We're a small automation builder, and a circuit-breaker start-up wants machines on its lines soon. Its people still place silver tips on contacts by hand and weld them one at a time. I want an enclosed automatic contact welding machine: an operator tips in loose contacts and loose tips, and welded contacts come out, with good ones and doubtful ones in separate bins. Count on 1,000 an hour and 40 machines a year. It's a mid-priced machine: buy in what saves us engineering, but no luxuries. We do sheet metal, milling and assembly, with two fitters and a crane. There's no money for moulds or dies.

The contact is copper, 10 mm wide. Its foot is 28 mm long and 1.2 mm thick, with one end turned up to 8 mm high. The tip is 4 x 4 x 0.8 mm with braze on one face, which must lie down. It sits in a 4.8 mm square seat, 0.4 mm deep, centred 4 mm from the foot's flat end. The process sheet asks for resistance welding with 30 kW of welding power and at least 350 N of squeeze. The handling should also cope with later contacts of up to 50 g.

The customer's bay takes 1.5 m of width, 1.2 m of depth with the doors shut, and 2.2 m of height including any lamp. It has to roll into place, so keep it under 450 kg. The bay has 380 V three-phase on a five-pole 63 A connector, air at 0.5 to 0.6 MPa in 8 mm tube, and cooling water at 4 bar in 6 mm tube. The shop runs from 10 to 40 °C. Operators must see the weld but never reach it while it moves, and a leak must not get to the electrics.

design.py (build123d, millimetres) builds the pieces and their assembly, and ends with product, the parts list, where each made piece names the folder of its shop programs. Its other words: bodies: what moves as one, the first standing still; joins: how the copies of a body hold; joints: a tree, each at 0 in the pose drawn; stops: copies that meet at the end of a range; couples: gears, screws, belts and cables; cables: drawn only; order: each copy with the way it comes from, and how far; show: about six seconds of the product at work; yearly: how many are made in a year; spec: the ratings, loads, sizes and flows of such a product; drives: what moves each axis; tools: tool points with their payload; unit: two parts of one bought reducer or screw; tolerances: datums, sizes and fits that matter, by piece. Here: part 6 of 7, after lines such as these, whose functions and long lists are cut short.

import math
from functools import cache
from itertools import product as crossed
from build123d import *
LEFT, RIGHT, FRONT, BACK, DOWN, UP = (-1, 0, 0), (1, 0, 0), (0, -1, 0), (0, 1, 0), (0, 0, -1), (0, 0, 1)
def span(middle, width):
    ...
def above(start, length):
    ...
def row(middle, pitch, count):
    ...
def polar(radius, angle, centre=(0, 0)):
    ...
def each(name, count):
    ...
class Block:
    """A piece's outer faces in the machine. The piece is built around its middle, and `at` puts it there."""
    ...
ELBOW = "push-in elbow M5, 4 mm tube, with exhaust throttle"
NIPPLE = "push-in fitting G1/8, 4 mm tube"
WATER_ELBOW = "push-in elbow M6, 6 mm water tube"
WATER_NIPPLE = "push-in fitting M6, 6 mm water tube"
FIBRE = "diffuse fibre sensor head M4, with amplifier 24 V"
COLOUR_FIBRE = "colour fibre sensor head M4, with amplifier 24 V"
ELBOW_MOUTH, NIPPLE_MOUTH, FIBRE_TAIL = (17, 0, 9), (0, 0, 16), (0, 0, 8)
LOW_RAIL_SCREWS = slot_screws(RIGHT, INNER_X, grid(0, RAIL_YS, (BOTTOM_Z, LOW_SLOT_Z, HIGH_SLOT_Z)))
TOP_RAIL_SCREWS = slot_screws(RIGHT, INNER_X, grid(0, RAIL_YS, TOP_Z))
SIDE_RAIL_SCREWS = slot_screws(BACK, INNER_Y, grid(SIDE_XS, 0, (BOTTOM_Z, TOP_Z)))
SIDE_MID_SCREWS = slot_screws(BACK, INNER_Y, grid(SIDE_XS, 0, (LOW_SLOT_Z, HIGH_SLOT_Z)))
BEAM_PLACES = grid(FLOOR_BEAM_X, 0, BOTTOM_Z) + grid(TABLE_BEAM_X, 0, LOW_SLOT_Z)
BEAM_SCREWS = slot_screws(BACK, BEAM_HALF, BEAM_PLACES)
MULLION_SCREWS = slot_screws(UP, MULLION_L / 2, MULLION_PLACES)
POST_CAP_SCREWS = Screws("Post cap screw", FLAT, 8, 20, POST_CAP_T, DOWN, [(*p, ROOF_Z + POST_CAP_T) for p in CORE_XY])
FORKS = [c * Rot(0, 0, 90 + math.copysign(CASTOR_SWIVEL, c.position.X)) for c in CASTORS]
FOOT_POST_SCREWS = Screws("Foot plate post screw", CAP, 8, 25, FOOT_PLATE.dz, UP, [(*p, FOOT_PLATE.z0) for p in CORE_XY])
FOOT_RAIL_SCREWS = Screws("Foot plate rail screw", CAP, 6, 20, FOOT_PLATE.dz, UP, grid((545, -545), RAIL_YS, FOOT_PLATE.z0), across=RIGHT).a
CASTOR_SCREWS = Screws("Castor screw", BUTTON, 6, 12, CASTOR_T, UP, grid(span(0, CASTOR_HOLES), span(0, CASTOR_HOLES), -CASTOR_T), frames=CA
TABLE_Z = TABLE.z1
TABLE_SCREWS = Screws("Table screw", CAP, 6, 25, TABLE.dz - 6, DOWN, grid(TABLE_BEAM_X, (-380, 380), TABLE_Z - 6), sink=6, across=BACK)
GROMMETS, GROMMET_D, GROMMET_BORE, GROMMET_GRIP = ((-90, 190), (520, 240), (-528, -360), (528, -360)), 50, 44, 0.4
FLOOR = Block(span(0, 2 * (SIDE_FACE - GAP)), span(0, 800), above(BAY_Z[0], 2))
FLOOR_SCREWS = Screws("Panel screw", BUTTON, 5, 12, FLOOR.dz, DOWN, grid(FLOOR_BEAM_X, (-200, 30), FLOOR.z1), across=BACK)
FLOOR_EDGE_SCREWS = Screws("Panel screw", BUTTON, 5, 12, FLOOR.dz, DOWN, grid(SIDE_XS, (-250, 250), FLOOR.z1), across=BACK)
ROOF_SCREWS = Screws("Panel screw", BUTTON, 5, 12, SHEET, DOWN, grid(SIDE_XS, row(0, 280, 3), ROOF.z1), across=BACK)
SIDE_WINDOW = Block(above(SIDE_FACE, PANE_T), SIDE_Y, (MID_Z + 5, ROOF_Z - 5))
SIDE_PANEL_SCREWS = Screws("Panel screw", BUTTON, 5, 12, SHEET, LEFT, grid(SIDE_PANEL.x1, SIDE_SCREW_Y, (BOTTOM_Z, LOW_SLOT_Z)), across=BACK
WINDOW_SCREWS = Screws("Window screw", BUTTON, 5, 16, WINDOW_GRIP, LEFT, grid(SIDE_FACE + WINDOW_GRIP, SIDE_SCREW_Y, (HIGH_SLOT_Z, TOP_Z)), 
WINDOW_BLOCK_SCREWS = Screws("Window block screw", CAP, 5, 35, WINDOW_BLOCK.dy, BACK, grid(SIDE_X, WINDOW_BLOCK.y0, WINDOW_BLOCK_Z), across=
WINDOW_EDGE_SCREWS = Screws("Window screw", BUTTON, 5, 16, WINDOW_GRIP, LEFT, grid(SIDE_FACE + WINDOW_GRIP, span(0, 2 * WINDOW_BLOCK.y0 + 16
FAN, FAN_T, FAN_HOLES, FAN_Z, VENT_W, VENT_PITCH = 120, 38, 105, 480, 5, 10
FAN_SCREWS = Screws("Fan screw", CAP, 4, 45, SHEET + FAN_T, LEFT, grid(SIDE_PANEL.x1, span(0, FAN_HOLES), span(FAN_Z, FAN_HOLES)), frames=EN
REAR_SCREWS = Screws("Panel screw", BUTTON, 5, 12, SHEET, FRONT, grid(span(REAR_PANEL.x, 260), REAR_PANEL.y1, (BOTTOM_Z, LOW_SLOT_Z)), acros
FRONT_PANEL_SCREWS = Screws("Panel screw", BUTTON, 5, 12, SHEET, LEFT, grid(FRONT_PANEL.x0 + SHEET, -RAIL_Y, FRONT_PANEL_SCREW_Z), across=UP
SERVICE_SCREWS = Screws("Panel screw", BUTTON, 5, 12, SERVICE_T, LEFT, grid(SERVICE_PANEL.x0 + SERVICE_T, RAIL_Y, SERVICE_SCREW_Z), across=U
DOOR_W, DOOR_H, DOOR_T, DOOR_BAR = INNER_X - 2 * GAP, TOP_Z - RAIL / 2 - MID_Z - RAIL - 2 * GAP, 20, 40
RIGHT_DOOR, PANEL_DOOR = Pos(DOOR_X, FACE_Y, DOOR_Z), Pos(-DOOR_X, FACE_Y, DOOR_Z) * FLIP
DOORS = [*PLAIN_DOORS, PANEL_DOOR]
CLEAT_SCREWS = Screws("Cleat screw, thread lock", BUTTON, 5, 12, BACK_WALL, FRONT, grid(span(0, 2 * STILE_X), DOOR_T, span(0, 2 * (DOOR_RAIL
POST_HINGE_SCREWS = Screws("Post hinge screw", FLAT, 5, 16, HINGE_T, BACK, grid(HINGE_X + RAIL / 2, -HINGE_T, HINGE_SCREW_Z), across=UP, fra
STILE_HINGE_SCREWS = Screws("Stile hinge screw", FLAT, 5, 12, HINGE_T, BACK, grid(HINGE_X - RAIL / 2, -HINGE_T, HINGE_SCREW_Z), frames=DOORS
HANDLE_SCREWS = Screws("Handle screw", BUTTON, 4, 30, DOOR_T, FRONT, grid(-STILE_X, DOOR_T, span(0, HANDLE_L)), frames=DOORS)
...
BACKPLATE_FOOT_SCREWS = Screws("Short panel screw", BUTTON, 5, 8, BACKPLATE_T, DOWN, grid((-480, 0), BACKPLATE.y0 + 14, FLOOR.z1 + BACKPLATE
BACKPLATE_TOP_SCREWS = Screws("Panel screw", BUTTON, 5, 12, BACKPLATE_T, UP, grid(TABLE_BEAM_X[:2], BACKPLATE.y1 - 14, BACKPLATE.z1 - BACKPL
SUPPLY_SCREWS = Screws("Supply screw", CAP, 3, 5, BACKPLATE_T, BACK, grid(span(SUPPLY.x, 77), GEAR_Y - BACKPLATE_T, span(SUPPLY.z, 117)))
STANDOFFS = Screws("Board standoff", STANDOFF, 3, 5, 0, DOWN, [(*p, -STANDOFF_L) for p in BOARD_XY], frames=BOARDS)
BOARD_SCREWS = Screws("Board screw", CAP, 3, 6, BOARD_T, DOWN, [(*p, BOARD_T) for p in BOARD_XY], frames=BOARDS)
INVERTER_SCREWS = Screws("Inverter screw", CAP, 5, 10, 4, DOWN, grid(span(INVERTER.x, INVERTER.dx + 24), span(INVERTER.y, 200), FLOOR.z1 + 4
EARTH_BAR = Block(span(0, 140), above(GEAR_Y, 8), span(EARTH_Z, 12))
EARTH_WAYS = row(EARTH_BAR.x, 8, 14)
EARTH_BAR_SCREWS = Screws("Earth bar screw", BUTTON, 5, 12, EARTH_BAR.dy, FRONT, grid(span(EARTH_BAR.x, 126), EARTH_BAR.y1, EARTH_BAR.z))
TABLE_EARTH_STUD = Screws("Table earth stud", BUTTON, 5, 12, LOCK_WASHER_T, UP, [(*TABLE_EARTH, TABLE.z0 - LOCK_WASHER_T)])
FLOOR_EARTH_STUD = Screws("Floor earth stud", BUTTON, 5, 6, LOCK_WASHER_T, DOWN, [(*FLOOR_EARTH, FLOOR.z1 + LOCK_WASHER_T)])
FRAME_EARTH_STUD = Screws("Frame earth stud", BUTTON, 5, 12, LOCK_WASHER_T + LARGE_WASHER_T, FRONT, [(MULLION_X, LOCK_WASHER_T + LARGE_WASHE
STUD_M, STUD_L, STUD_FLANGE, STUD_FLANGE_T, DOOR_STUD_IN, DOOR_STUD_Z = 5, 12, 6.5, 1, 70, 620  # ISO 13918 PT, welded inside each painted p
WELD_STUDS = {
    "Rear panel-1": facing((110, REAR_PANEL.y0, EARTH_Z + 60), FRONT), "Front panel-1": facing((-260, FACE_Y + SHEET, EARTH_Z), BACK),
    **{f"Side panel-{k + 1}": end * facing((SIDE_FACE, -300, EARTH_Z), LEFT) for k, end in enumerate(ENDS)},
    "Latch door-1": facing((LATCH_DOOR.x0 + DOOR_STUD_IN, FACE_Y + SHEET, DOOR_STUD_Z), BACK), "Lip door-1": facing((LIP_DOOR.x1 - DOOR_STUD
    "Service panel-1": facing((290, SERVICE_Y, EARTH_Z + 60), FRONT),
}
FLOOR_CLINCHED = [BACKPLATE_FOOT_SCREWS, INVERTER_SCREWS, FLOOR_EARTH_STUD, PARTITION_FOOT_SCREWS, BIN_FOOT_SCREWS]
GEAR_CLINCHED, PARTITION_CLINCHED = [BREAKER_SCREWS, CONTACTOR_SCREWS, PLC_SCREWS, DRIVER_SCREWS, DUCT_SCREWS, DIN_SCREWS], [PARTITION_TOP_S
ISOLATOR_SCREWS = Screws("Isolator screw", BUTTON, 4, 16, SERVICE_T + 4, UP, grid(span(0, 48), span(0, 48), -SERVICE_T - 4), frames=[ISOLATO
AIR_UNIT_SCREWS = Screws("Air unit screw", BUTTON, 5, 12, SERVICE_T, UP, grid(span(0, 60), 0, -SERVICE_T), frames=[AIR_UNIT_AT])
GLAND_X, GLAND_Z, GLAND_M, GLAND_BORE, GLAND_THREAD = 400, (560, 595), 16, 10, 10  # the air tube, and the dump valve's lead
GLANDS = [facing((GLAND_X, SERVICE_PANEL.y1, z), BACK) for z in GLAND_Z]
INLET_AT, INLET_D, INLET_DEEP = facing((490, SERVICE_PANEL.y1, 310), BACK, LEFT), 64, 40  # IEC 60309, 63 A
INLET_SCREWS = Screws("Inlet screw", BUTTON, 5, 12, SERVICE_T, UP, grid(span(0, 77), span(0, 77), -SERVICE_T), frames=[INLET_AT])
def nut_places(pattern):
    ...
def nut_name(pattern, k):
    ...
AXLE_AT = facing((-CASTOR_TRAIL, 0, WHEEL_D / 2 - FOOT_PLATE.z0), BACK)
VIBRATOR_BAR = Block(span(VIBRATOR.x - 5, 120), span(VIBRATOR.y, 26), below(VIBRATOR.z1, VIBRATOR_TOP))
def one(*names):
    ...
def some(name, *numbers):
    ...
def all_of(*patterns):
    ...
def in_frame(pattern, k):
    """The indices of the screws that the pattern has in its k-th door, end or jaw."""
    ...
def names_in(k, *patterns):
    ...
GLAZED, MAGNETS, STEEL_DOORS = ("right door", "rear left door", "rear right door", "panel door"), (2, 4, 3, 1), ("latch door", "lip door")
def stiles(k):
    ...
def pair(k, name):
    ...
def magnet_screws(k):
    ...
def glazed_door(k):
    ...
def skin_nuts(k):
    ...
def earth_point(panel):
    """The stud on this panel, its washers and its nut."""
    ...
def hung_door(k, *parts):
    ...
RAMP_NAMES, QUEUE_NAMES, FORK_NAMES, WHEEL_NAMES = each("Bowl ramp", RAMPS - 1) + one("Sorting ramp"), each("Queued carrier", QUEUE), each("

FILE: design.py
BODIES = {
    "frame": one("Table"),
    "bowl": [*one("Bowl drive top", "Bowl pan", "Bowl wall", "Bowl hub", "Bowl cone", "Bowl rim", "Bowl outlet", "Outlet cover", "Bowl lead-in", "Bowl wiper", "Tail rail", "Bowl weld nut"), *RAMP_NAMES, *all_of(BOWL_BOLT, BOWL_SCREWS, BOWL_JET)],
    "track": [*one("Vibrator top", "Track", "Hold-down"), *all_of(TRACK_SCREWS, HOLD_DOWN_SCREWS, TRACK_SENSOR), *QUEUE_NAMES],
    "tip bowl": [*one("Tip bowl", "Tip chute", "Chute cover", "Face bracket"), *all_of(TIP_CHUTE_SCREWS, CHUTE_COVER_SCREWS, FACE_BRACKET_SCREWS, FACE_SENSOR, TIP_JET)],
    "escapement": one("Escapement slide", "Escapement rod", "Rod lock nut"),
    "tip carriage": [*one("Reach table", "Tip adapter", "Dip slide"), *all_of(ADAPTER_SCREWS, DIP_SCREWS, DIP_PORTS)],
    "suction head": [*one("Dip table", "Suction arm", "Cup buffer", "Suction cup"), *all_of(ARM_SCREWS, VACUUM_PORT)],
    "carriage": [*one("Carriage", "Transfer block", "Transfer motor", "Motor bracket", "Stop dog", "Buffer plate", "Lift post", "Lift plate", "Lift slide"), "Shock absorber-3", "Shock absorber nut-3",
                 *all_of(RUNNER_SCREWS, SERVO_SCREWS, SERVO_BRACKET_SCREWS, DOG_SCREWS, BUFFER_PLATE_SCREWS, LIFT_POST_SCREWS, LIFT_PLATE_SCREWS, LIFT_SCREWS, LIFT_PORTS)],
    "gripper": [*one("Lift table", "Gripper bracket", "Gripper"), *all_of(BRACKET_SCREWS, GRIPPER_SCREWS, GRIPPER_PORTS)],
    "rear jaw": [*one("Rear jaw", "Rear finger"), *some("Finger dowel", 1, 2), *names_in(0, FINGER_SCREWS)],
    "front jaw": [*one("Front jaw", "Front finger", "Gripped carrier", "Silver tip"), *some("Finger dowel", 3, 4), *names_in(1, FINGER_SCREWS)],
    "ram": [*one("Ram", "Follow-up spring", "Plunger", "Retainer", "Stroke lock nut", "Weld cylinder rod", "Magnetic scale", "Ram foot", "Ram insulator", "Copper block", "Upper holder", "O-ring", "Upper clamp", "Upper electrode", "Shunt end"),
            *each("Ram block", 2), *each("Insulating bush", 4), *all_of(RAM_SCREWS, RETAINER_SCREWS, STOP_SCREW, RAM_FOOT_SCREWS, BLOCK_SCREWS, HOLDER_SCREWS, UPPER_CLAMP_SCREWS, HOLDER_INLET, HOLDER_OUTLET, TOP_SHUNT_SCREWS)],
    "flap": [*one("Flap shaft", "Flap", "Flap actuator shaft"), *all_of(FLAP_SCREWS, SHAFT_SCREW)],
    **{name: glazed_door(k) for k, name in enumerate(GLAZED)},
    "latch door": hung_door(0, "Latch door", "Latch housing", "Latch nut"),
    "lip door": hung_door(1, "Lip door"),
    "latch": one("Latch handle", "Latch cam"),
    **{name.lower(): [name] for name in FORK_NAMES + WHEEL_NAMES},
}


def joint(name, kind, on, moves, at, axis, *ends, **more):
    return {"name": name, "type": kind, "on": on, "moves": moves, "at": list(at), "axis": list(axis), **({"range": list(ends)} if ends else {}), **more}


def axis_of(place, way=UP):
    return [round(v, 6) for v in (place * Pos(way)).position - place.position]


def door_joint(k, name, **more):
    return joint(name, "hinge", "frame", name, HINGES[2 * k].position, axis_of(HINGES[2 * k]), 0, DOOR_SWING, **more)


DOOR_SWING, LATCH_TURN, TO_PICKUP, TO_WELD = 180, 90, -TRANSFER_OUT, TRANSFER_STROKE - TRANSFER_OUT
# "after" on a driven joint is the PLC's interlock; it also keeps the lift up away from the pickup, and the ram up while the carriage moves
JOINTS = [
    joint("bowl", "hinge", "frame", "bowl", BOWL_AT.position, UP, -BOWL_TWIST, BOWL_TWIST),  # their slanted leaves also lift both bowls and the track at each stroke
    joint("track", "slide", "frame", "track", VIBRATOR_BAR.at.position, RIGHT, -TRACK_THROW, TRACK_THROW),
    joint("tip bowl", "hinge", "frame", "tip bowl", TIP_BOWL_AT.position, UP, -BOWL_TWIST, BOWL_TWIST),
    joint("escapement", "slide", "frame", "escapement", (SLIDE_X, SLIDE.y, PUSHER_Z), FRONT, 0, ESCAPE_STROKE),
    joint("tip reach", "slide", "frame", "tip carriage", REACH_AT.position, FRONT, 0, REACH_STROKE, after={"transfer": TO_WELD}),
    joint("tip dip", "slide", "tip carriage", "suction head", DIP_AT.position, DOWN, 0, DIP_STROKE),
    joint("transfer", "slide", "frame", "carriage", RUNNER_AT.position, RIGHT, TO_PICKUP - OVERRUN, TO_WELD + OVERRUN),  # its three stations are taught; ramps of 2.5 m/s2 keep the tip in its seat
    joint("lift", "slide", "carriage", "gripper", LIFT_AT.position, DOWN, 0, LIFT_STROKE, after={"transfer": TO_PICKUP, "escapement": ESCAPE_STROKE}),
    joint("grip", "slide", "gripper", "rear jaw", JAW.at.position, BACK, -JAW_RESERVE, JAW_OPEN),
    joint("front jaw", "slide", "gripper", "front jaw", (OTHER_JAW * JAW.at).position, FRONT, -JAW_RESERVE, JAW_OPEN),
    joint("ram", "slide", "frame", "ram", (WELD_X, WELD_Y, RAM.z), DOWN, -RAM_OUT, TO_TIP),  # to the tip; it goes on 0.3 with the work, or 1.5 to its stop without
    joint("flap", "hinge", "frame", "flap", FLAP_AT.position, BACK, 0, FLAP_SWING),
    *(door_joint(k, name, holds_by="hand") for k, name in enumerate(GLAZED)),  # shut, each is held by its switch's magnet
    door_joint(len(DOORS), "latch door", after={"latch": LATCH_TURN}, holds_by="hand"),
    door_joint(len(DOORS) + 1, "lip door", after={"latch": LATCH_TURN, "latch door": 90}, holds_by="hand"),
    joint("latch", "hinge", "latch door", "latch", LATCH_AT.position, FRONT, 0, LATCH_TURN, holds_by=one("Latch handle", "Latch housing")),
    *(joint(fork.lower(), "hinge", "frame", fork.lower(), place.position, UP) for fork, place in zip(FORK_NAMES, FORKS)),
    *(joint(wheel.lower(), "hinge", fork.lower(), wheel.lower(), (place * AXLE_AT).position, axis_of(place * AXLE_AT)) for fork, wheel, place in zip(FORK_NAMES, WHEEL_NAMES, FORKS)),
]
STOPS = [
    *({"joint": name, "at": 0, "between": [stiles(k)[1], f"{buffer} buffer-{MAGNETS[k]}"]} for k, name in enumerate(GLAZED) for buffer in ("Top", "Sill")),
    *({"joint": name, "at": 0, "between": [f"{name.capitalize()}-1", buffer]} for name, buffer in zip(STEEL_DOORS, BUFFERS.names)),
    *({"joint": name, "at": DOOR_SWING, "between": [f"Door leaf-{2 * k + 1}", f"Frame leaf-{2 * k + 1}"]} for k, name in enumerate(GLAZED + STEEL_DOORS)),
    {"joint": "transfer", "at": TO_WELD + OVERRUN, "between": ["Stop dog-1", "Shock absorber-1"]},
    {"joint": "transfer", "at": TO_PICKUP - OVERRUN, "between": ["Stop dog-1", "Shock absorber-2"]},
    {"joint": "lift", "at": LIFT_STROKE, "between": ["Gripper bracket-1", "Shock absorber-3"]},
]
DRIVES = [{"joint": name, "by": one(fixed, moving), "rated": rated, "peak": round(1.2 * rated, 1), "speed": speed} for name, fixed, moving, rated, speed in (  # air drives push so at 0.5 and 0.6 MPa, and pull up to a quarter less
    ("bowl", "Bowl drive coil", "Bowl drive top", 8, 125), ("track", "Vibrator base", "Vibrator top", 30, 90), ("tip bowl", "Tip feeder drive", "Tip bowl", 1.5, 125),
    ("escapement", "Escapement cylinder", "Escapement rod", 39, 200), ("tip reach", "Reach slide", "Reach table", 39, 300), ("tip dip", "Dip slide", "Dip table", 39, 300),
    ("transfer", "Transfer ball screw", "Transfer motor", 100, 400), ("lift", "Lift slide", "Lift table", 100, 200), ("grip", "Gripper", "Rear jaw", 42, 60),
    ("ram", "Weld cylinder", "Weld cylinder rod", 400, 100), ("flap", "Flap actuator", "Flap actuator shaft", 0.5, 300))]
DIN_UNITS = one("Control breaker", "Safety relay", "Relay block", "Terminal row")
FLOOR_NUTS, TUBE_GROMMETS = each("Floor clinch nut", len(all_of(*FLOOR_CLINCHED))), each("Tube grommet", len(GUIDE_HOLES))
BACKPLATE_NUTS = [*each("Switchgear clinch nut", len(all_of(*GEAR_CLINCHED))), *each("Board clinch nut", len(STANDOFFS.names)), *each("Earth clinch nut", 2)]
PARTITION_NUTS, PORT_GROMMETS, KERBS = each("Partition clinch nut", len(all_of(*PARTITION_CLINCHED))), each("Partition grommet", len(PORTS)), each("Long kerb", 2) + each("Short kerb", 2)
PINNED = one("Escapement stand", "Tip stand", "Transfer leg", "Escapement stand")  # what each pair of station dowels is pressed into
JOINS = [
    *([name, "Floor-1", "crimp"] for name in FLOOR_NUTS), *([name, "Backplate-1", "crimp"] for name in BACKPLATE_NUTS),  # pressed in, so that the sheet flows into their grooves
    *([earth_point(panel)[0], panel, "weld"] for panel in WELD_STUDS),
    *([name, "Tube guide-1", "press"] for name in TUBE_GROMMETS), ["Roof grommet-1", "Roof-1", "snap"],
    *([name, "Bowl pan-1", "weld"] for name in one("Bowl wall", "Bowl rim", "Bowl lead-in")),
    *([name, "Bowl wall-1", "weld"] for name in [*RAMP_NAMES, *one("Bowl outlet", "Bowl wiper", "Bowl weld nut")]),
    *([name, "Sorter housing-1", "weld"] for name in ["Drop tube-1", *each("Bin chute", 2), *each("Sorter strip", 2)]),
    ["Tail rail-1", "Bowl wiper-1", "weld"], *([name, "Bowl outlet-1", "weld"] for name in one("Tail rail", "Outlet cover")),
    *([name, "Partition-1", "crimp"] for name in PARTITION_NUTS), *([name, "Partition-1", "press"] for name in PORT_GROMMETS), *([name, "Table-1", "glue"] for name in KERBS),
    *([name, host, "press"] for k, host in enumerate(PINNED) for name in pair(k, "Station dowel")),
    *([name, host, "press"] for k, host in enumerate(one("Rear finger", "Front finger")) for name in pair(k, "Finger dowel")),
    *([name, "Sorter housing-1", "press"] for name in each("Flap bush", 2)),
    *([name, f"Base riser-{k // 2 + 1}", "press"] for k, name in enumerate(each("Dowel", 4))),
    *([name, "Table-1", "press"] for name in each("Grommet", len(GROMMETS))),
    *([name, "DIN rail-1", "clamp"] for name in DIN_UNITS),
    *([f"Bin-{k}", f"Bin shelf-{k}", "rests"] for k in (1, 2)),
    *([name, "Track-1", "rests"] for name in QUEUE_NAMES),
    ["Silver tip-1", "Gripped carrier-1", "rests"], ["Silver tip-2", "Tip nest-1", "rests"],
    ["Lower electrode-1", "Electrode clamp-1", "clamp"], ["Upper electrode-1", "Upper clamp-1", "clamp"], ["Magnetic scale-1", "Ram-1", "glue"], ["Display-1", "Touchscreen-1", "glue"],
]


# ---- Order of assembly
def put(names, way=None, travel=None):
    names = names if isinstance(names, list) else [names if names[0] == "@" or names[-1].isdigit() else f"{names}-1"]
    return [{"put": names, **({"from": list(way), "travel": travel} if way else {})}]


def by_path(steps, *moves):
    """The same steps, with these moves added to their way in; the last move is the outermost."""
    return [{"put": step["put"], "path": [[v * step["travel"] for v in step["from"]], *map(list, moves)]} if "put" in step else step for step in steps]


def in_turn(names, way, travel):
    return [step for name in names for step in put(name, way, travel)]


def screw(*patterns, only=None):
    """Drives the screws of these patterns, those that point one way in one step."""
    steps = []
    for pattern in patterns:
        ways = {}
        for k in only or range(len(pattern.places)):
            ways.setdefault(tuple(axis_of(pattern.places[k])), []).append(pattern.names[k])
        steps += [step for way, names in ways.items() for step in put(names, way, pattern.length + pattern.sink + 2)]
    return steps


def drop_nuts(*patterns):
    """Hammer nuts go into their slots lengthwise, and turn a quarter."""
    return [{**put(nut_name(pattern, k), axis_of(place), 12)[0], "turn": {"at": list(place.position), "axis": axis_of(place), "angle": 90}} for pattern in patterns for k, place in enumerate(nut_places(pattern))]


def earthed(panel):
    return [*put(panel), *in_turn(earth_point(panel), axis_of(WELD_STUDS[panel]), STUD_L + 2)]


def group(name, *steps):
    return [{"group": name, "steps": sum(steps, [])}]


def fit(name, way, travel, *steps):
    """Builds a group aside and brings it in."""
    return group(name, *steps) + put(f"@{name}", way, travel)


def member(name, pattern, only, way, travel):
    """A profile with its slot screws, slid in along the slots."""
    return fit(name.lower(), way, travel, put(name), screw(pattern, only=only))


def long_side(k):
    near, far = (LEFT, RIGHT) if k == 0 else (RIGHT, LEFT)
    return [*put(f"Bottom rail-{k + 1}"), *member(f"Mullion-{k + 1}", MULLION_SCREWS, (k, k + 2), near, 440), *put(f"Mid rail-{k + 1}", far, 820)]


def build_glazed_door(k):
    door, (hinge_stile, handle_stile) = DOORS[k], stiles(k)
    up, side, front, back = (axis_of(door, way) for way in (UP, RIGHT, FRONT, BACK))
    other_side, cleats = [-v for v in side], each("Cleat", 16)[4 * k:4 * k + 4]

    def cleated_rail(end):
        return [*put(f"Door rail-{2 * k + 1 + end}"), *put(cleats[end], side, 90), *put(cleats[2 + end], other_side, 90)]

    glazing = one("Operator panel", "Cross bar", "Short pane") if door is PANEL_DOOR else [f"Pane-{k + 1}"]
    controls = [*put(each("Strap", 2), back, 10), *screw(STRAP_SCREWS), *put(one("Touchscreen", "Display"), front, 45), *put(each("Screen clamp", 4)[::2], UP, 15), *put(each("Screen clamp", 4)[1::2], DOWN, 15), *screw(CLAMP_SCREWS),
                *put(each("Legend plate", 3), front, 5), *put([*each("Button barrel", 3), *one("Start button", "Key switch", "Emergency stop")], front, 25), *put(each("Button ring nut", 3), back, 20), *put(each("Contact block", 3), back, 10),
                *put("Panel guard", back, 70), *screw(GUARD_SCREWS)]
    return fit(GLAZED[k], front, 120, cleated_rail(1), put([hinge_stile, handle_stile], up, 90), in_turn(glazing, up, DOOR_H), fit(f"{GLAZED[k]} rail", up, 90, cleated_rail(0)), screw(CLEAT_SCREWS, only=in_frame(CLEAT_SCREWS, k)),
               put(f"Door handle-{k + 1}", front, 10), screw(HANDLE_SCREWS, only=in_frame(HANDLE_SCREWS, k)), put(f"Door magnet-{MAGNETS[k]}", back, 10), screw(TARGET_SCREWS, only=magnet_screws(k)),
               put(pair(k, "Frame leaf") + pair(k, "Door leaf"), front, 15), screw(STILE_HINGE_SCREWS, only=in_frame(STILE_HINGE_SCREWS, k)), controls if door is PANEL_DOOR else []
               ) + screw(POST_HINGE_SCREWS, only=in_frame(POST_HINGE_SCREWS, k))


def build_steel_door(k, *more):
    name, hinges = STEEL_DOORS[k], len(DOORS) + k
    return fit(name, FRONT, 80, earthed(f"{name.capitalize()}-1"), put(pair(hinges, "Frame leaf") + pair(hinges, "Door leaf"), FRONT, 15), screw(SKIN_HINGE_SCREWS, only=in_frame(SKIN_HINGE_SCREWS, k)), put(skin_nuts(k), BACK, 25), *more
               ) + screw(FRAME_HINGE_SCREWS, only=in_frame(FRAME_HINGE_SCREWS, k))


def build_side(k, out, inward):
    return fit(f"side {k + 1}", out, 60, earthed(f"Side panel-{k + 1}"), put([f"Fan-{k + 1}", f"Fan rotor-{k + 1}"], inward, 10), screw(FAN_SCREWS, only=in_frame(FAN_SCREWS, k)),
               put([f"Fan nut-{i + 1}" for i in in_frame(FAN_SCREWS, k)], inward, 10))


BUILD_FRAME = [
    *long_side(0), *drop_nuts(KEEPER_BAR_SCREWS), *put("Keeper bar", BACK, 10), *screw(KEEPER_BAR_SCREWS, BUFFERS),
    *(step for k, way in ((3, LEFT), (0, LEFT), (2, LEFT), (1, RIGHT), (4, RIGHT)) for step in member(f"Cross beam-{k + 1}", BEAM_SCREWS, (k, k + len(BEAM_PLACES)), way, 620)),
    *fit("rear side", RIGHT, 1200, long_side(1)), *screw(LOW_RAIL_SCREWS),
    *drop_nuts(FLOOR_SCREWS), *by_path(fit("floor", UP, 8, put("Floor"), put(FLOOR_NUTS, DOWN, 5), put("Earth lock washer-2", UP, 5), screw(FLOOR_EARTH_STUD)), (1250, 0, 0)), *screw(FLOOR_SCREWS),
    *drop_nuts(FRAME_EARTH_STUD), *in_turn(["Slot washer", "Earth lock washer-3"], BACK, 5), *screw(FRAME_EARTH_STUD),
    *put(each("Post", 2) + each("Mirrored post", 2), UP, 720),
    *(step for k in (0, 2) for step in fit(f"low side rail {k}", DOWN, 60, put(f"Side rail-{k + 1}"), screw(SIDE_RAIL_SCREWS, only=(k, k + 4)), drop_nuts(FLOOR_EDGE_SCREWS)[k:k + 2])), *screw(FLOOR_EDGE_SCREWS),
    *(step for k in (0, 2) for step in member(f"Side mid rail-{k // 2 + 1}", SIDE_MID_SCREWS, (k, k + 1, k + 4, k + 5), UP, 1020)),
    *drop_nuts(FOOT_RAIL_SCREWS), *put(each("Foot plate", 4), DOWN, 20), *screw(FOOT_POST_SCREWS, FOOT_RAIL_SCREWS),
    *put([name for part in ("Castor plate", "Castor fork", "Castor wheel") for name in each(part, 4)], DOWN, 20), *screw(CASTOR_SCREWS),
    *(step for k in range(1, 5) for step in fit(f"foot {k}", DOWN, 60, put([f"Foot stud-{k}", f"Foot base-{k}"]), put(f"Foot lock nut-{k}", UP, 40))),
]
BUILD_HOLDER = [
    *put("Upper holder"), *put("Upper electrode", DOWN, 20), *put("Upper clamp", RIGHT, 30), *screw(UPPER_CLAMP_SCREWS, HOLDER_INLET, HOLDER_OUTLET), *put("O-ring", UP, 5), *put("Copper block", UP, 10), *screw(HOLDER_SCREWS),
    *put("Shunt end-1", UP, 10), *screw(TOP_SHUNT_SCREWS), *put(each("Insulating bush", 4), DOWN, 15),
]
BUILD_RAM = [
    *put("Ram"), *put("Ram foot", DOWN, 10), *screw(RAM_FOOT_SCREWS), *put("Follow-up spring", UP, 55), *put("Plunger", UP, 15), *put("Retainer", UP, 75), *screw(RETAINER_SCREWS, STOP_SCREW), *put("Stroke lock nut", UP, 15), *put("Magnetic scale", BACK, 5),
    *put("Ram insulator", DOWN, 10), *fit("upper holder", DOWN, 30, BUILD_HOLDER), *screw(BLOCK_SCREWS),
]
BUILD_HEAD = [
    *put("Head base"), *put(one("Front cheek", "Rear cheek"), UP, 20), *screw(COLUMN_SCREWS), *put("Column rib", UP, 180), *put("Column tie", RIGHT, 30), *screw(RIB_SCREWS, TIE_SCREWS), *put("Rail plate", LEFT, 20), *screw(RAIL_PLATE_SCREWS),
    *put("Ram rail", LEFT, 20), *screw(RAM_RAIL_SCREWS), *in_turn(each("Ram block", 2), UP, 270), *put("Stop block", LEFT, 20), *screw(STOP_BLOCK_SCREWS), *put("Ram encoder", LEFT, 20), *screw(READ_HEAD_SCREWS),
    *fit("ram", LEFT, 110, BUILD_RAM), *screw(RAM_SCREWS),
    *fit("head top", UP, 30, put("Top plate"), put(one("Weld cylinder", "Weld cylinder rod"), UP, 15), screw(PRESS_SCREWS, PRESS_PORTS), put("Check valve", UP, 10), screw(CHECK_VALVE_SCREWS), put(each("Cap lug", 4), UP, 10), screw(LUG_SCREWS)),
    *screw(TOP_PLATE_SCREWS), *put("Head cap", UP, 80), *screw(HEAD_CAP_SCREWS), *put("Ram cover", LEFT, 100), *screw(RAM_COVER_SCREWS), *put("Jet arm", FRONT, 10), *screw(JET_ARM_SCREWS, JET_PORT, JET_INLET),
]

BUILD_WELDER = [
    *(step for k in (1, 2) for step in fit(f"riser {k}", UP, 20, put(f"Base riser-{k}"), put(f"Dowel-{2 * k - 1}", DOWN, 15), put(f"Dowel-{2 * k}", UP, 15))), *fit("head", UP, 40, BUILD_HEAD),
    *by_path(screw(BASE_BOLTS, only=(0, 1)), (-60, 0, 0)), *screw(BASE_BOLTS, only=(2, 3)),
    *put(["Transformer-1", *each("Transformer tab", 2)], UP, 240), *screw(TRANSFORMER_SCREWS), *put("Bar insulator", UP, 10),
    *fit("lower bar", LEFT, 140, put("Lower busbar"), put("Lower holder", UP, 10), screw(LOWER_HOLDER_SCREWS, LOWER_WATER, LOWER_WATER_ELBOW), put("Lower electrode", UP, 25), put("Electrode clamp", FRONT, 10), screw(ELECTRODE_CLAMP_SCREWS)),
    *put(some("Insulating bush", 5, 6), UP, 15), *screw(LOWER_BAR_SCREWS), *screw(TAB_SCREWS, only=(0, 1)), *fit("upper bar", UP, 20, put("Upper busbar"), put("Shunt end-2", UP, 10), screw(LOW_SHUNT_SCREWS)), *screw(TAB_SCREWS, only=(2, 3)),
    *fit("base cover", FRONT, 20, put("Base cover"), put("Pull", FRONT, 10), screw(PULL_SCREWS)), *screw(BASE_COVER_SCREWS),
]
BUILD_STATIONS = [
    *fit("gauges", FRONT, 40, put("Gauge bracket"), put(one("Ram regulator", "Pressure switch"), FRONT, 10), screw(REGULATOR_SCREWS, PRESSURE_SCREWS)), *screw(GAUGE_BRACKET_SCREWS),
    *fit("escapement", UP, 170, put("Escapement stand"), put(pair(0, "Station dowel"), DOWN, 15), put(pair(3, "Station dowel"), UP, 15), put("Escapement guide", UP, 15), screw(GUIDE_SCREWS), put("Escapement slide", UP, 15), put(each("Keeper", 2), UP, 30), screw(KEEPER_SCREWS), put("Sensor block", UP, 30),
         screw(SENSOR_SCREWS, POCKET_SENSORS), put("Tip nest", BACK, 10), screw(NEST_SCREWS),
         fit("pusher", BACK, 35, put(one("Escapement cylinder", "Escapement rod")), put("Rod lock nut", FRONT, 20)), screw(PUSHER_PORTS)), *screw(ESCAPE_STAND_SCREWS),
    *fit("tip feeder", UP, 180, put(one("Tip feeder drive", "Tip bowl")), put("Tip chute", UP, 25), put("Chute cover", UP, 25), screw(TIP_CHUTE_SCREWS, CHUTE_COVER_SCREWS),
         put("Face bracket", UP, 10), screw(FACE_BRACKET_SCREWS, FACE_SENSOR, TIP_JET)), *screw(TIP_DRIVE_SCREWS), *put("Silver tip-2", UP, 5),
    *fit("tip placer", UP, 300, put(one("Dip slide", "Dip table")), put("Tip adapter", RIGHT, 10), screw(DIP_SCREWS), put(one("Reach slide", "Reach table"), RIGHT, 10), screw(ADAPTER_SCREWS), put("Tip stand", RIGHT, 10), screw(REACH_SCREWS),
         put("Suction arm", LEFT, 10), screw(ARM_SCREWS, VACUUM_PORT, REACH_PORTS, DIP_PORTS), put(one("Cup buffer", "Suction cup"), DOWN, 10), put(pair(1, "Station dowel"), DOWN, 15)), *screw(TIP_STAND_SCREWS),
    *fit("transfer", UP, 340, put("Transfer beam"), put("Transfer rail", UP, 10), screw(MINI_RAIL_SCREWS), put("Transfer block", RIGHT, 160), put("Transfer leg-2", LEFT, 10),
         fit("transfer drive", RIGHT, 30, put(one("Transfer ball screw", "Transfer motor")), put("Motor bracket", RIGHT, 120), screw(SERVO_SCREWS)), put("Ball screw lock nut", LEFT, 15),
         put("Transfer leg-1", RIGHT, 15), screw(TRANSFER_BEAM_SCREWS), put(pair(2, "Station dowel"), DOWN, 15),
         put("Shock absorber-1", RIGHT, 50), put("Shock absorber-2", LEFT, 50), put("Shock absorber nut-1", LEFT, 30), put("Shock absorber nut-2", RIGHT, 30),
         fit("carriage", UP, 40, put("Carriage"), put("Stop dog", DOWN, 10), screw(DOG_SCREWS), put("Lift post", UP, 10), screw(LIFT_POST_SCREWS)), screw(RUNNER_SCREWS, SERVO_BRACKET_SCREWS),
         put("Buffer plate", UP, 10), screw(BUFFER_PLATE_SCREWS), put("Shock absorber-3", UP, 50), put("Shock absorber nut-3", UP, 15),
         fit("lift", UP, 130, put("Lift plate"), put(one("Lift slide", "Lift table"), FRONT, 10), screw(LIFT_SCREWS, LIFT_PORTS), put("Gripper bracket", DOWN, 10), screw(BRACKET_SCREWS),
             fit("gripper", BACK, 10, put(one("Gripper", "Rear jaw", "Front jaw")), put(one("Rear finger", "Front finger"), DOWN, 10), put(each("Finger dowel", 4), DOWN, 12), screw(FINGER_SCREWS, GRIPPER_PORTS)), screw(GRIPPER_SCREWS)), screw(LIFT_PLATE_SCREWS)),
    *screw(LEG_SCREWS), *put("Gripped carrier", DOWN, 10), *put("Silver tip-1", UP, 5),
    *by_path(fit("track", UP, 20, put("Track riser"), put(one("Vibrator base", "Vibrator top"), UP, 10), screw(VIBRATOR_SCREWS), put("Track", UP, 10), screw(TRACK_SCREWS),
                 put(QUEUE_NAMES, UP, 5), put("Hold-down", UP, 15), screw(HOLD_DOWN_SCREWS, TRACK_SENSOR)), (-40, 0, 0), (0, 0, 160)),
    *screw(RISER_SCREWS), *put([*one("Bowl drive base", "Bowl drive coil", "Bowl drive cover", "Bowl drive top"), *each("Bowl drive mount", 3), *each("Bowl drive leaf pack", 3)], UP, 120), *screw(DRIVE_SCREWS),
    *fit("bowl", UP, 60, put("Bowl pan"), put("Bowl wall", UP, 40), in_turn(["Bowl lead-in", *RAMP_NAMES, "Bowl wiper"], UP, 100), put("Bowl outlet", RIGHT, 180), put("Outlet cover", RIGHT, 160), put("Tail rail", UP, 60),
         put("Bowl weld nut", axis_of(BOWL_JET_AT), 8), put("Bowl rim", UP, 70), screw(BOWL_JET)),
    *screw(BOWL_SCREWS), *in_turn(["Bowl hub", "Bowl cone"], UP, 100), *screw(BOWL_BOLT),
    *fit("mast", UP, 40, put("Mast"), drop_nuts(SHELF_SCREWS, TUBE_GUIDE_SCREWS, JET_VALVE), put("Tube guide", RIGHT, 10), put(TUBE_GROMMETS, UP, 10), screw(TUBE_GUIDE_SCREWS, JET_VALVE),
         fit("shelf", FRONT, 130, put("Controller shelf"), put("Feeder controller", UP, 10), screw(CONTROLLER_SCREWS)), screw(SHELF_SCREWS)), *screw(MAST_SCREWS),
    *put(one("Valve manifold", "Sensor box", "Water manifold"), UP, 100), *screw(MANIFOLD_SCREWS, SENSOR_BOX_SCREWS, WATER_BLOCK_SCREWS),
]
BUILD_SORTER = [
    *put("Sorter housing"), *put(each("Sorter strip", 2), DOWN, 110), *put("Drop tube", UP, 10), *put("Bin chute-1", LEFT, 50), *put("Bin chute-2", RIGHT, 50), *put("Flap bush-1", FRONT, 12), *put("Flap bush-2", BACK, 12), *put("Flap shaft", BACK, 160),
    *put("Flap", axis_of(FLAP_AT, LEFT), 270), *screw(FLAP_SCREWS), *put(each("Actuator spacer", 2), BACK, 10), *put(one("Flap actuator", "Flap actuator shaft"), BACK, 20), *screw(VANE_SCREWS, SHAFT_SCREW, VANE_PORTS),
]
BUILD_BIN_BAY = [
    *drop_nuts(PARTITION_BEAM_SCREWS), *fit("partition", RIGHT, 1260, put("Partition"), put(PARTITION_NUTS, BACK, 5), put(PORT_GROMMETS, FRONT, 10)), *screw(PARTITION_FOOT_SCREWS, PARTITION_BEAM_SCREWS),
    *by_path(put("Partition top", FRONT, 5), (0, 0, -45), (1220, 0, 0)), *screw(PARTITION_TOP_SCREWS),
    *by_path(fit("sorter", DOWN, 210, BUILD_SORTER), (700, 0, 0)), *by_path(screw(SORTER_SCREWS, only=(0, 1)), (40, 0, 0)), *screw(SORTER_SCREWS, only=(2, 3)),
    *in_turn(each("Bin shelf", 2), FRONT, 400), *screw(BIN_BACK_SCREWS, BIN_FOOT_SCREWS), *in_turn(each("Bin", 2), FRONT, 400),
]
BUILD_CABINET = [  # the table is tooled on trestles and lowered in by crane
    *drop_nuts(TABLE_SCREWS), *fit("tooled table", UP, 1150, put("Table"), put(each("Grommet", len(GROMMETS)), UP, 25), put("Earth lock washer-1", DOWN, 5), screw(TABLE_EARTH_STUD), BUILD_WELDER, BUILD_STATIONS), *screw(TABLE_SCREWS),
    *in_turn(KERBS, UP, 25), *put(each("Sill stop", 2), UP, 30), *screw(SILL_STOP_SCREWS, SILL_BUFFERS), *BUILD_BIN_BAY,
    *by_path(put("Inverter", UP, 10), (560, 0, 0)), *screw(INVERTER_SCREWS), *drop_nuts(BACKPLATE_TOP_SCREWS),
    *fit("backplate", LEFT, 760, put("Backplate"), put(BACKPLATE_NUTS, FRONT, 5), put(one("Earth bar", "Main breaker", "Contactor", "PLC", "Servo driver", "Power supply", "Cable duct", "DIN rail"), BACK, 10),
         screw(*GEAR_CLINCHED, SUPPLY_SCREWS, STANDOFFS, EARTH_BAR_SCREWS),
         put(each("Valve board", 2), BACK, 10), screw(BOARD_SCREWS), in_turn(DIN_UNITS, LEFT, 270)), *screw(BACKPLATE_FOOT_SCREWS, BACKPLATE_TOP_SCREWS),
    *(step for k in (0, 1) for step in member(f"Top rail-{k + 1}", TOP_RAIL_SCREWS, (k, k + 2), UP, 50)), *(step for k in (1, 3) for step in member(f"Side rail-{k + 1}", SIDE_RAIL_SCREWS, (k, k + 4), UP, 50)),
    *put(each("Post cap", 4), UP, 10), *screw(POST_CAP_SCREWS),
    *drop_nuts(ROOF_SCREWS, SIDE_PANEL_SCREWS, WINDOW_SCREWS, WINDOW_BLOCK_SCREWS, REAR_SCREWS, FRONT_PANEL_SCREWS, SERVICE_SCREWS, POST_HINGE_SCREWS, FRAME_HINGE_SCREWS, DOOR_STOP_SCREWS),
    *put(each("Window block", 8)[:4], RIGHT, 70), *put(each("Window block", 8)[4:], LEFT, 70), *screw(WINDOW_BLOCK_SCREWS),
    *fit("service panel", BACK, 90, earthed("Service panel-1"), put("Mains inlet", BACK, 50), screw(INLET_SCREWS), put("Isolator", FRONT, 40), put("Isolator knob", BACK, 20), put("Air unit", BACK, 10),
         screw(ISOLATOR_SCREWS, AIR_UNIT_SCREWS), put(each("Gland", len(GLANDS)), BACK, 15), put(each("Gland nut", len(GLANDS)), FRONT, 40)), *by_path(screw(SERVICE_SCREWS), (0, -62, 0), (500, 0, 0)),
    *put("Door stop-1", BACK, 10), *put("Door stop-2", FRONT, 10), *screw(DOOR_STOP_SCREWS), *put(some("Door switch", 1, 2), FRONT, 10), *put(some("Door switch", 3, 4), BACK, 10), *screw(SWITCH_SCREWS, TOP_BUFFERS),
    *fit("roof", UP, 20, put("Roof"), put("Roof grommet", DOWN, 5), put(one("Lamp stem", "Lamp ring", "Lamp tube", "Lamp cap"), UP, 10), screw(LAMP_SCREWS)), *screw(ROOF_SCREWS),
    *fit("front panel", FRONT, 50, earthed("Front panel-1")), *by_path(screw(FRONT_PANEL_SCREWS), (0, 0, 40), (0, 150, 0), (-500, 0, 0)),
    *build_steel_door(1), *build_steel_door(0, put(one("Latch housing", "Latch handle"), FRONT, 60), put("Latch nut", BACK, 50)), *by_path(put("Latch cam", BACK, 10), (0, 0, 120), (0, 80, 0), (520, 0, 0)),
    *build_side(0, RIGHT, LEFT), *build_side(1, LEFT, RIGHT), *screw(SIDE_PANEL_SCREWS), *put("Side window", LEFT, 40),
    *fit("union window", RIGHT, 60, put("Union window"), put(each("Water union", len(UNIONS)), RIGHT, 25), put(each("Union nut", len(UNIONS)), LEFT, 25)),
    *(step for k, place in enumerate(WINDOW_SCREWS.places + WINDOW_EDGE_SCREWS.places) for step in put(f"Window washer-{k + 1}", axis_of(place), 30)), *screw(WINDOW_SCREWS, WINDOW_EDGE_SCREWS),
    *fit("rear panel", BACK, 30, earthed("Rear panel-1")), *screw(REAR_SCREWS),
    *(step for k in range(len(DOORS)) for step in build_glazed_door(k)),
]


def X(x):
    return x, None, None


def Y(y):
    return None, y, None


def Z(z):
    return None, None, z


def run(body, d, *corners):
    """Straight runs from corner to corner, bent at BEND diameters; a corner keeps the coordinates that it leaves open."""
    points = [Vector(corners[0])]
    for corner in corners[1:]:
        points.append(Vector([old if new is None else new for old, new in zip(points[-1], corner)]))
    ways = [(b - a).normalized() for a, b in zip(points, points[1:])]
    through = [(points[0], ways[0])]
    for corner, a, b in zip(points[1:], ways, ways[1:]):
        back = BEND * d * math.tan(math.radians(a.get_angle(b)) / 2)
        through += [(corner - a * back, a), (corner + b * back, b)]
    return [[body, list(point), list(way)] for point, way in [*through, (points[-1], ways[-1])]]


def cable(kind, *corners, then=None):
    """then: the body that it goes on to in a free loop, and its corners there."""
    d, finish = kind
    return {"d": d, "finish": finish, "through": run("frame", d, *corners) + (run(then[0], d, *then[1:]) if then else [])}


def mouth(pattern, k=0):
    tip = FIBRE_TAIL if pattern.kind in (FIBRE, COLOUR_FIBRE) else NIPPLE_MOUTH if pattern.kind in (NIPPLE, WATER_NIPPLE) else ELBOW_MOUTH
    return tuple((pattern.places[k] * Pos(tip)).position)


def into(pattern, k=0, straight=20):
    """The last straight run into a fitting."""
    way = Vector(axis_of(pattern.places[k], RIGHT if pattern.kind in (ELBOW, WATER_ELBOW) else UP))
    return tuple(Vector(mouth(pattern, k)) + way * straight), mouth(pattern, k)


def within(pattern):
    """A point just inside a fitting's mouth."""
    return list(into(pattern, straight=-2)[0])


def valve(name, side):
    """Up out of port A or B of a valve."""
    return (VALVE_X[STATIONS.index(name)], span(MANIFOLD.y, VALVE_PORT_GAP)[side], MANIFOLD.z1 + NIPPLE_MOUTH[2]), Z(830 + 8 * side)


def to_table(name, side, x, z):
    """From a valve down to the table, and to the lane at x."""
    return *valve(name, side), (VALVE_X[STATIONS.index(name)] + 7 * side, 205, None), Z(z), (x, 120, None)


def socket(k):
    return (SENSOR_BOX.x, SENSOR_PORT_Y[k], SENSOR_BOX.z1 + NIPPLE_MOUTH[2]), Z(795 + 4 * k)


def through_guide(k):
    return (*GUIDE_HOLES[k], 940), Z(TUBE_GUIDE.z1 + 5)


def shunt_loop(x):
    """A free U behind the ram, from the upper busbar to the top of the copper block."""
    top, low = SHUNT_ENDS
    y, r = low.y1 + SHUNT_LEG, (top.z - low.z) / 2
    return [["frame", [x, low.y1, low.z], list(BACK)], ["frame", [x, y, low.z], list(BACK)], ["ram", [x, y + r, low.z + r], list(UP)],
            ["ram", [x, y, top.z], list(FRONT)], ["ram", [x, top.y1, top.z], list(FRONT)]]


def lane(k, angle, r=14):
    """A place of its own in the k-th grommet."""
    return *polar(r, angle, GROMMETS[k]), None


def port(k, angle, r=10):
    """A place of its own in the partition's k-th grommet."""
    x, z = polar(r, angle, PORTS[k])
    return Z(z), X(x)


def foot_of(block, x, out):
    """A terminal on the side that faces the duct, so far out from the backplate."""
    return (x, GEAR_Y + out, block.z0 if block.z > DUCT_Z else block.z1)


def ducted(kind, a, xa, b, xb, out, z):
    """From one unit on the backplate to another, through the duct."""
    return cable(kind, foot_of(a, xa, out), *([Z(DUCT_Z + z), X(xb)] if xa != xb else []), foot_of(b, xb, out))


def from_duct(block, x, out, z, end):
    """From a unit into the duct, and out of one of its ends to a lane beside the backplate."""
    return foot_of(block, x, out), Z(DUCT_Z + z), X(end)


def up_through(angle, z):
    """From a lane beside the backplate to a place under the first grommet."""
    x, y, _ = lane(0, angle)
    return Y(y), Z(z), X(x)


def from_bar(k, out):
    """Out of the k-th terminal of the earth bar."""
    return (EARTH_WAYS[k], EARTH_BAR.y1, EARTH_BAR.z), Y(GEAR_Y + out)


def earth_forward(k):
    """From the earth bar along the floor, round the backplate and on to the partition."""
    return *from_bar(k, 30 + 8 * k), Z(ON_FLOOR), X(BACKPLATE.x1 - 5 + 5 * k), Y(20 - 6 * k)


def up_to(place):
    """Up a panel's inside to the lug on its stud."""
    x, y, z = (place * Pos(0, 0, LUG_OUT)).position
    return (x, y, None), Z(z - LUG_R)


def onto_door(door, side):
    """Over the hinge to the lug on a steel door; side: the way from the hinge to the stud."""
    x, y, z = (WELD_STUDS[f"{door.capitalize()}-1"] * Pos(0, 0, LUG_OUT)).position
    return door, (x - side * (DOOR_STUD_IN - 18), y + 30, z), Y(y), X(x - side * LUG_R)


BEND, LOW, ON_FLOOR, LUG_OUT, LUG_R = 3.2, TABLE_Z + 4, FLOOR.z1 + 8, 3, 4.5
STATIONS = ("flap", "lift", "grip", "dip", "ejector", "jets", "escapement", "reach", "ram")
AIR, MAIN_AIR, WATER, BRAID = (4, "#7fb2e0 plastic"), (8, "#7fb2e0 plastic"), (6, "#7fb2e0 plastic"), (11, "copper")
MAINS, POWER, PRIMARY, EARTH, MAIN_EARTH = (17, "black rubber"), (8, "black rubber"), (10, "black rubber"), (5, "#9ac22e plastic"), (8, "#9ac22e plastic")
FLEX, PAIR, MULTICORE, LEAD = (6, "black rubber"), (5, "#3050b0 plastic"), (8, "grey rubber"), (3, "black rubber")
PORT_Z, PHASES, EJECTOR_X = WATER_BLOCK.z1 + NIPPLE_MOUTH[2], (-1, 0, 1), VALVE_X[STATIONS.index("ejector")]
BOARD_PLUGS = [Block(span(board.position.X, BOARD_W), above(GEAR_Y + STANDOFF_L + BOARD_T, 10), span(LOW_ROW_Z, BOARD_H - 5)) for board in BOARDS]
# Air, 0.5 to 0.6 MPa: air unit > manifold > both ports of each air drive; manifold > hand valve > bowl jet; ejector and its release valve > suction cup; double 3/2 valve > tip jet and electrode jet
#     ram down: valve > regulator and pressure switch > upper port, and the check valve's pilot; ram up: valve > check valve > lower port
# Water, 2 to 3 litres a minute, all above the table: union > shut-off valve > transformer > lower holder > upper holder > flow switch > union; the valve shuts when no water comes back
TUBES = [
    cable(MAIN_AIR, (345, 498, GLAND_Z[0]), X(GLAND_X), Y(GROMMETS[0][1]), X(GROMMETS[0][0]), Z(780), Y(MANIFOLD.y), X(VALVE_X[0] - 9)),
    *(cable(AIR, *valve("flap", s), lane(0, 20 * s - 40), Z(640 + 6 * s), Y(0), *port(1, 180 + 90 * s), Y(mouth(VANE_PORTS, s)[1]), X(mouth(VANE_PORTS, s)[0]), mouth(VANE_PORTS, s)) for s in (0, 1)),
    *(cable(AIR, *valve("lift", s), *through_guide(s), then=("carriage", *into(LIFT_PORTS, s, 30))) for s in (0, 1)),
    *(cable(AIR, *valve("grip", s), *through_guide(2 + s), then=("gripper", (56, mouth(GRIPPER_PORTS, s)[1], 1050), Z(mouth(GRIPPER_PORTS, s)[2]), mouth(GRIPPER_PORTS, s))) for s in (0, 1)),
    *(cable(AIR, *valve("dip", s), *through_guide(4 + s), then=("tip carriage", *into(DIP_PORTS, s, 5))) for s in (0, 1)),

    cable(AIR, *valve("ejector", 0), *through_guide(6), then=("suction head", (46, mouth(VACUUM_PORT)[1], 1010), Z(mouth(VACUUM_PORT)[2]), mouth(VACUUM_PORT))),
    cable(AIR, *valve("jets", 1), Y(332), Z(LOW), X(475), Y(180), (486, 140, None), Y(-100), (505, -125, None), Y(mouth(JET_INLET)[1]), Z(846), X(mouth(JET_INLET)[0]), mouth(JET_INLET)),
    cable(AIR, *valve("jets", 0), Y(200), Z(920), then=("tip bowl", *into(TIP_JET, 0, 14))),
    *(cable(AIR, *to_table("escapement", s, 40 + 6 * s, LOW + 5), Y(mouth(PUSHER_PORTS, s)[1]), X(mouth(PUSHER_PORTS, s)[0]), mouth(PUSHER_PORTS, s)) for s in (0, 1)),
    *(cable(AIR, *valve("reach", s), (90 + 7 * s, mouth(REACH_PORTS, s)[1], 950), Z(mouth(REACH_PORTS, s)[2]), mouth(REACH_PORTS, s)) for s in (0, 1)),
    cable(AIR, *to_table("ram", 0, 28, LOW + 10), Y(-350), Z(825), Y(REGULATOR.y), X(REGULATOR.x0)),
    cable(AIR, (REGULATOR.x1, REGULATOR.y, 784), X(190), Z(LOW), X(440), (499, -315, None), Y(WELD_Y - 6), Z(905), X(RIB.x), Z(1290), (RIB.x + 30, None, 1350), Z(CHECK_VALVE.z1 - 10), X(CHECK_VALVE.x1)),
    cable(AIR, (CHECK_VALVE.x0, WELD_Y, CHECK_VALVE.z1 - 10), X(CHECK_VALVE.x0 - 12), *into(PRESS_PORTS, 1, 12)),
    cable(AIR, *valve("ram", 1), X(190), Z(LOW + 5), X(478), Y(-110), Z(915), Y(WELD_Y + 6), X(RIB.x), Z(1290), (RIB.x + 30, None, 1350), Z(PRESS_PORT_Z[0]), X(CHECK_VALVE.x1)),
    cable(AIR, (CHECK_VALVE.x0, WELD_Y, PRESS_PORT_Z[0]), mouth(PRESS_PORTS, 0)),
    cable(AIR, (REGULATOR.x1, REGULATOR.y + 6, 838), (PRESSURE_SWITCH.x0, None, 830)),
    cable(AIR, (MANIFOLD.x0, 300, 750), X(-150), Y(MAST.y), Z(1028)),
    cable(AIR, (-150, MAST.y, 1076), Z(1095), (-290, -30, None), Z(1000), then=("bowl", *into(BOWL_JET, 0, 50))),
    *(cable(WATER, (SIDE_WINDOW.x1 - UNION_THREAD, UNION_Y[s], UNION_Z), X(WATER_X[s]), Y(WATER_BLOCK.y1)) for s in (0, 1)),
    cable(WATER, (WATER_X[0], WATER_BLOCK.y, PORT_Z), Z(850), X(TRANSFORMER.x1)),
    cable(WATER, (TRANSFORMER.x1, -80, LOWER_WATER_Z), X(492), Y(WELD_Y), mouth(LOWER_WATER)),
    cable(WATER, mouth(LOWER_WATER_ELBOW), X(340), (None, WELD_Y - 5, 925), then=("ram", (292, WELD_Y - 22, mouth(HOLDER_INLET)[2]), *into(HOLDER_INLET, 0, 18))),
    cable(WATER, (WATER_X[1], WATER_BLOCK.y, PORT_Z), Z(830), (512, WELD_Y + 22, None), Z(960), X(370), then=("ram", *into(HOLDER_OUTLET, 0, 10))),
]
# Supply rails
# 380 V three-phase, 63 A: inlet > isolator > main breaker > contactor > inverter, on 16 mm2 cores > transformer > busbars and shunt, 15 kA at 6 V
# 220 V, 6 A: one phase from the main breaker, and the neutral from the isolator > control breaker > terminal row > power supply, and through the relay block the feeder controller
#     feeder controller, 3 A a channel > bowl coil (200 W), track vibrator (30 W) and tip feeder (40 W), each on a flex of its own
# 24 V, 6.5 A: power supply > terminal row > PLC, safety relay, touchscreen, sensor box and both fans
# 24 V switched, 4 A: safety relay > both valve boards, servo driver, contactor coil, dump valve and relay block
#     PLC outputs > two valve boards > two multicores > the manifold's sixteen coils (1 W each); PLC pulses > servo driver > one cable > transfer motor (50 W) and its encoder
#     PLC outputs > ejector and release valve, water shut-off valve, lamp, the inverter's weld start, and the run input of each feeder's channel: a full track stops the bowl
#     PLC inputs < sensor box < reed switches of the seven air drives, track, pocket and tip face sensors, pressure and vacuum switches; PLC inputs < start button, key switch and servo driver
#     PLC inputs < multicore < inverter: tip present (by the ram's height), weld done, weld good, and fault; they set the flap
#     inverter inputs < ram encoder, water flow switch, and the transformer's current coil and thermostat
#     safety relay, two channels < emergency stop and the four door switches in series; it drops the contactor, the feeders, the servo and the air
# Earth: isolator > earth bar > inverter and transformer on 16 mm2; a wire and a stud each for table, floor, frame, the five panels and both steel doors;
#     earth bar > terminal row > the third cores of power supply, feeder controller and feeders. The partition is screwed bare to floor and frame. Roof and glazed doors carry only 24 V
WIRES = [
    cable(MAINS, (INLET_AT * Pos(0, 0, -INLET_DEEP)).position, Y(310), (None, 395, 490), Z(528)),
    *(cable(POWER, (490 + 18 * p, 412, 592), Z(668), Y(GEAR_Y + 35 + 10 * p), X(BREAKER.x - 24 * p), Z(BREAKER.z1)) for p in PHASES),
    *(cable(POWER, (BREAKER.x + 24 * p, GEAR_Y + 50 + 10 * p, BREAKER.z0), Z(465), X(CONTACTOR.x + 24 * p), Z(CONTACTOR.z0)) for p in PHASES),
    *(cable(POWER, (CONTACTOR.x + 24 * p, GEAR_Y + 90 + 10 * p, CONTACTOR.z1), Z(650), X(220 + 30 * p), Z(INVERTER.z1)) for p in PHASES),
    *(cable(PRIMARY, (380 + 30 * s, lane(1, 150 + 60 * s)[1], INVERTER.z1), Z(535 - 15 * s), lane(1, 150 + 60 * s), Z(915 - 25 * s), X(385 + 30 * s), Y(TRANSFORMER.y1 + 25)) for s in (0, 1)),
    *({"d": BRAID[0], "finish": BRAID[1], "through": shunt_loop(x)} for x in row(WELD_X, BRAID[0], 4)),
    cable(PAIR, (458, 400, 576), X(150), Z(655), Y(GEAR_Y + 14), X(MCB.x + 9), Z(MCB.z1)),
    ducted(FLEX, BREAKER, 40, MCB, -300, 14, 12), ducted(FLEX, MCB, -320, TERMINALS, -460, 14, 12), ducted(FLEX, TERMINALS, -480, SUPPLY, -220, 14, 4), ducted(FLEX, TERMINALS, -460, RELAYS, -420, 22, 12),
    ducted(PAIR, SUPPLY, -180, TERMINALS, -500, 22, 4), ducted(PAIR, TERMINALS, -520, PLC, -520, 22, 0), ducted(PAIR, TERMINALS, -480, SAFETY_RELAY, -380, 29, 4),
    ducted(PAIR, SAFETY_RELAY, -340, CONTACTOR, -100, 29, 12), ducted(PAIR, SAFETY_RELAY, -360, RELAYS, -400, 36, 12), ducted(PAIR, SAFETY_RELAY, -360, PLC, -360, 46, 0),
    ducted(PAIR, SAFETY_RELAY, -340, SERVO_DRIVER, -280, 38, 0), ducted(FLEX, PLC, -320, SERVO_DRIVER, -280, 50, -8),
    *(ducted(PAIR, SAFETY_RELAY, -340 - 20 * k, plugs, plugs.x + 46, 17, -4 + 6 * k) for k, plugs in enumerate(BOARD_PLUGS)),
    *(ducted(MULTICORE, PLC, -320 - 20 * k, plugs, plugs.x + 26, 17, -8 + 9 * k) for k, plugs in enumerate(BOARD_PLUGS)),
    *(cable(MULTICORE, *from_duct(plugs, plugs.x - 34, 17, 9 * k, 90), *up_through(225 + 45 * k, 500 + 10 * k), Z(786), (-60, 243 + 52 * k, None), X(VALVE_X[0] - 9)) for k, plugs in enumerate(BOARD_PLUGS)),
    cable(MULTICORE, *from_duct(PLC, -340, 30, -8, 99), *up_through(185, 520), Z(790), (-130, 250, None), (-160, None, 752), X(SENSOR_BOX.x1)),
    cable(FLEX, *from_duct(RELAYS, -420, 40, 8, 107), *up_through(145, 530), Z(1150), Y(CONTROLLER.y1)),
    cable(FLEX, *from_duct(PLC, -420, 30, -12, 107), *up_through(115, 538), Z(1165), Y(CONTROLLER.y1)),
    cable(FLEX, *from_duct(SERVO_DRIVER, -260, 48, -4, 114), *up_through(300, 546), Z(790), (10, 140, None), Z(LOW), Y(SERVO.y), X(RUNNER_X), then=("carriage", (RUNNER_X, SERVO.y, SERVO.z0 - 25), X(SERVO.x0 + 8), Z(SERVO.z0))),
    cable(MULTICORE, *from_duct(PLC, -380, 40, -8, 122), Y(150), Z(500), X(180), Z(INVERTER.z1)),
    cable(PAIR, *from_duct(SAFETY_RELAY, -380, 50, 10, 130), Z(GLAND_Z[1]), X(GLAND_X), Y(500), X(375), (360, None, 574), X(345)),
    cable(FLEX, *from_duct(PLC, -460, 30, -10, 114), *up_through(45, 553), Z(784), X(EJECTOR_X), Y(MANIFOLD.y0)),
    cable(PAIR, *from_duct(PLC, -480, 46, -10, 130), Z(485), lane(1, 0), Z(810), (550, 60, None), X(WATER_COIL.x), Z(WATER_COIL.z1)),
    cable(FLEX, (-190, CONTROLLER.y1, 1140), Y(135), (-235, None, 1080), Z(LOW), (-260, BOWL_Y, None), Z(790), X(BOWL_X + DRIVE_D / 2)),
    cable(FLEX, (-170, CONTROLLER.y1, 1140), Y(135), Z(LOW + 4), (-140, -125, None), Z(830), Y(VIBRATOR.y1 - 3)),
    cable(FLEX, (-40, CONTROLLER.y1, 1140), Y(135), Z(762), (40, TIP_BOWL_Y, None), X(PICK_X + TIP_LEDGE_R - TIP_DRIVE_D / 2)),
    cable(PAIR, *from_duct(TERMINALS, -520, 40, 10, -590), Y(FAN / 2)),
    cable(PAIR, *from_duct(TERMINALS, -500, 40, -8, 130), Y(130), Z(475), X(590), Y(FAN / 2)),
    *(cable(LEAD, *socket(k), *through_guide(7 + k), then=then) for k, then in enumerate((
        ("carriage", (GRIPPER_X, LIFT_PLATE.y0 - 4, 1110), Z(LIFT_Z + LIFT_L / 2)), ("gripper", (GRIPPER.x1 - 4, TAIL_Y, 1050), Z(GRIPPER.z1)), ("tip carriage", (ADAPTER.x0 - 3, NEST_Y, 1060), Z(DIP_Z + DIP_L / 2))))),
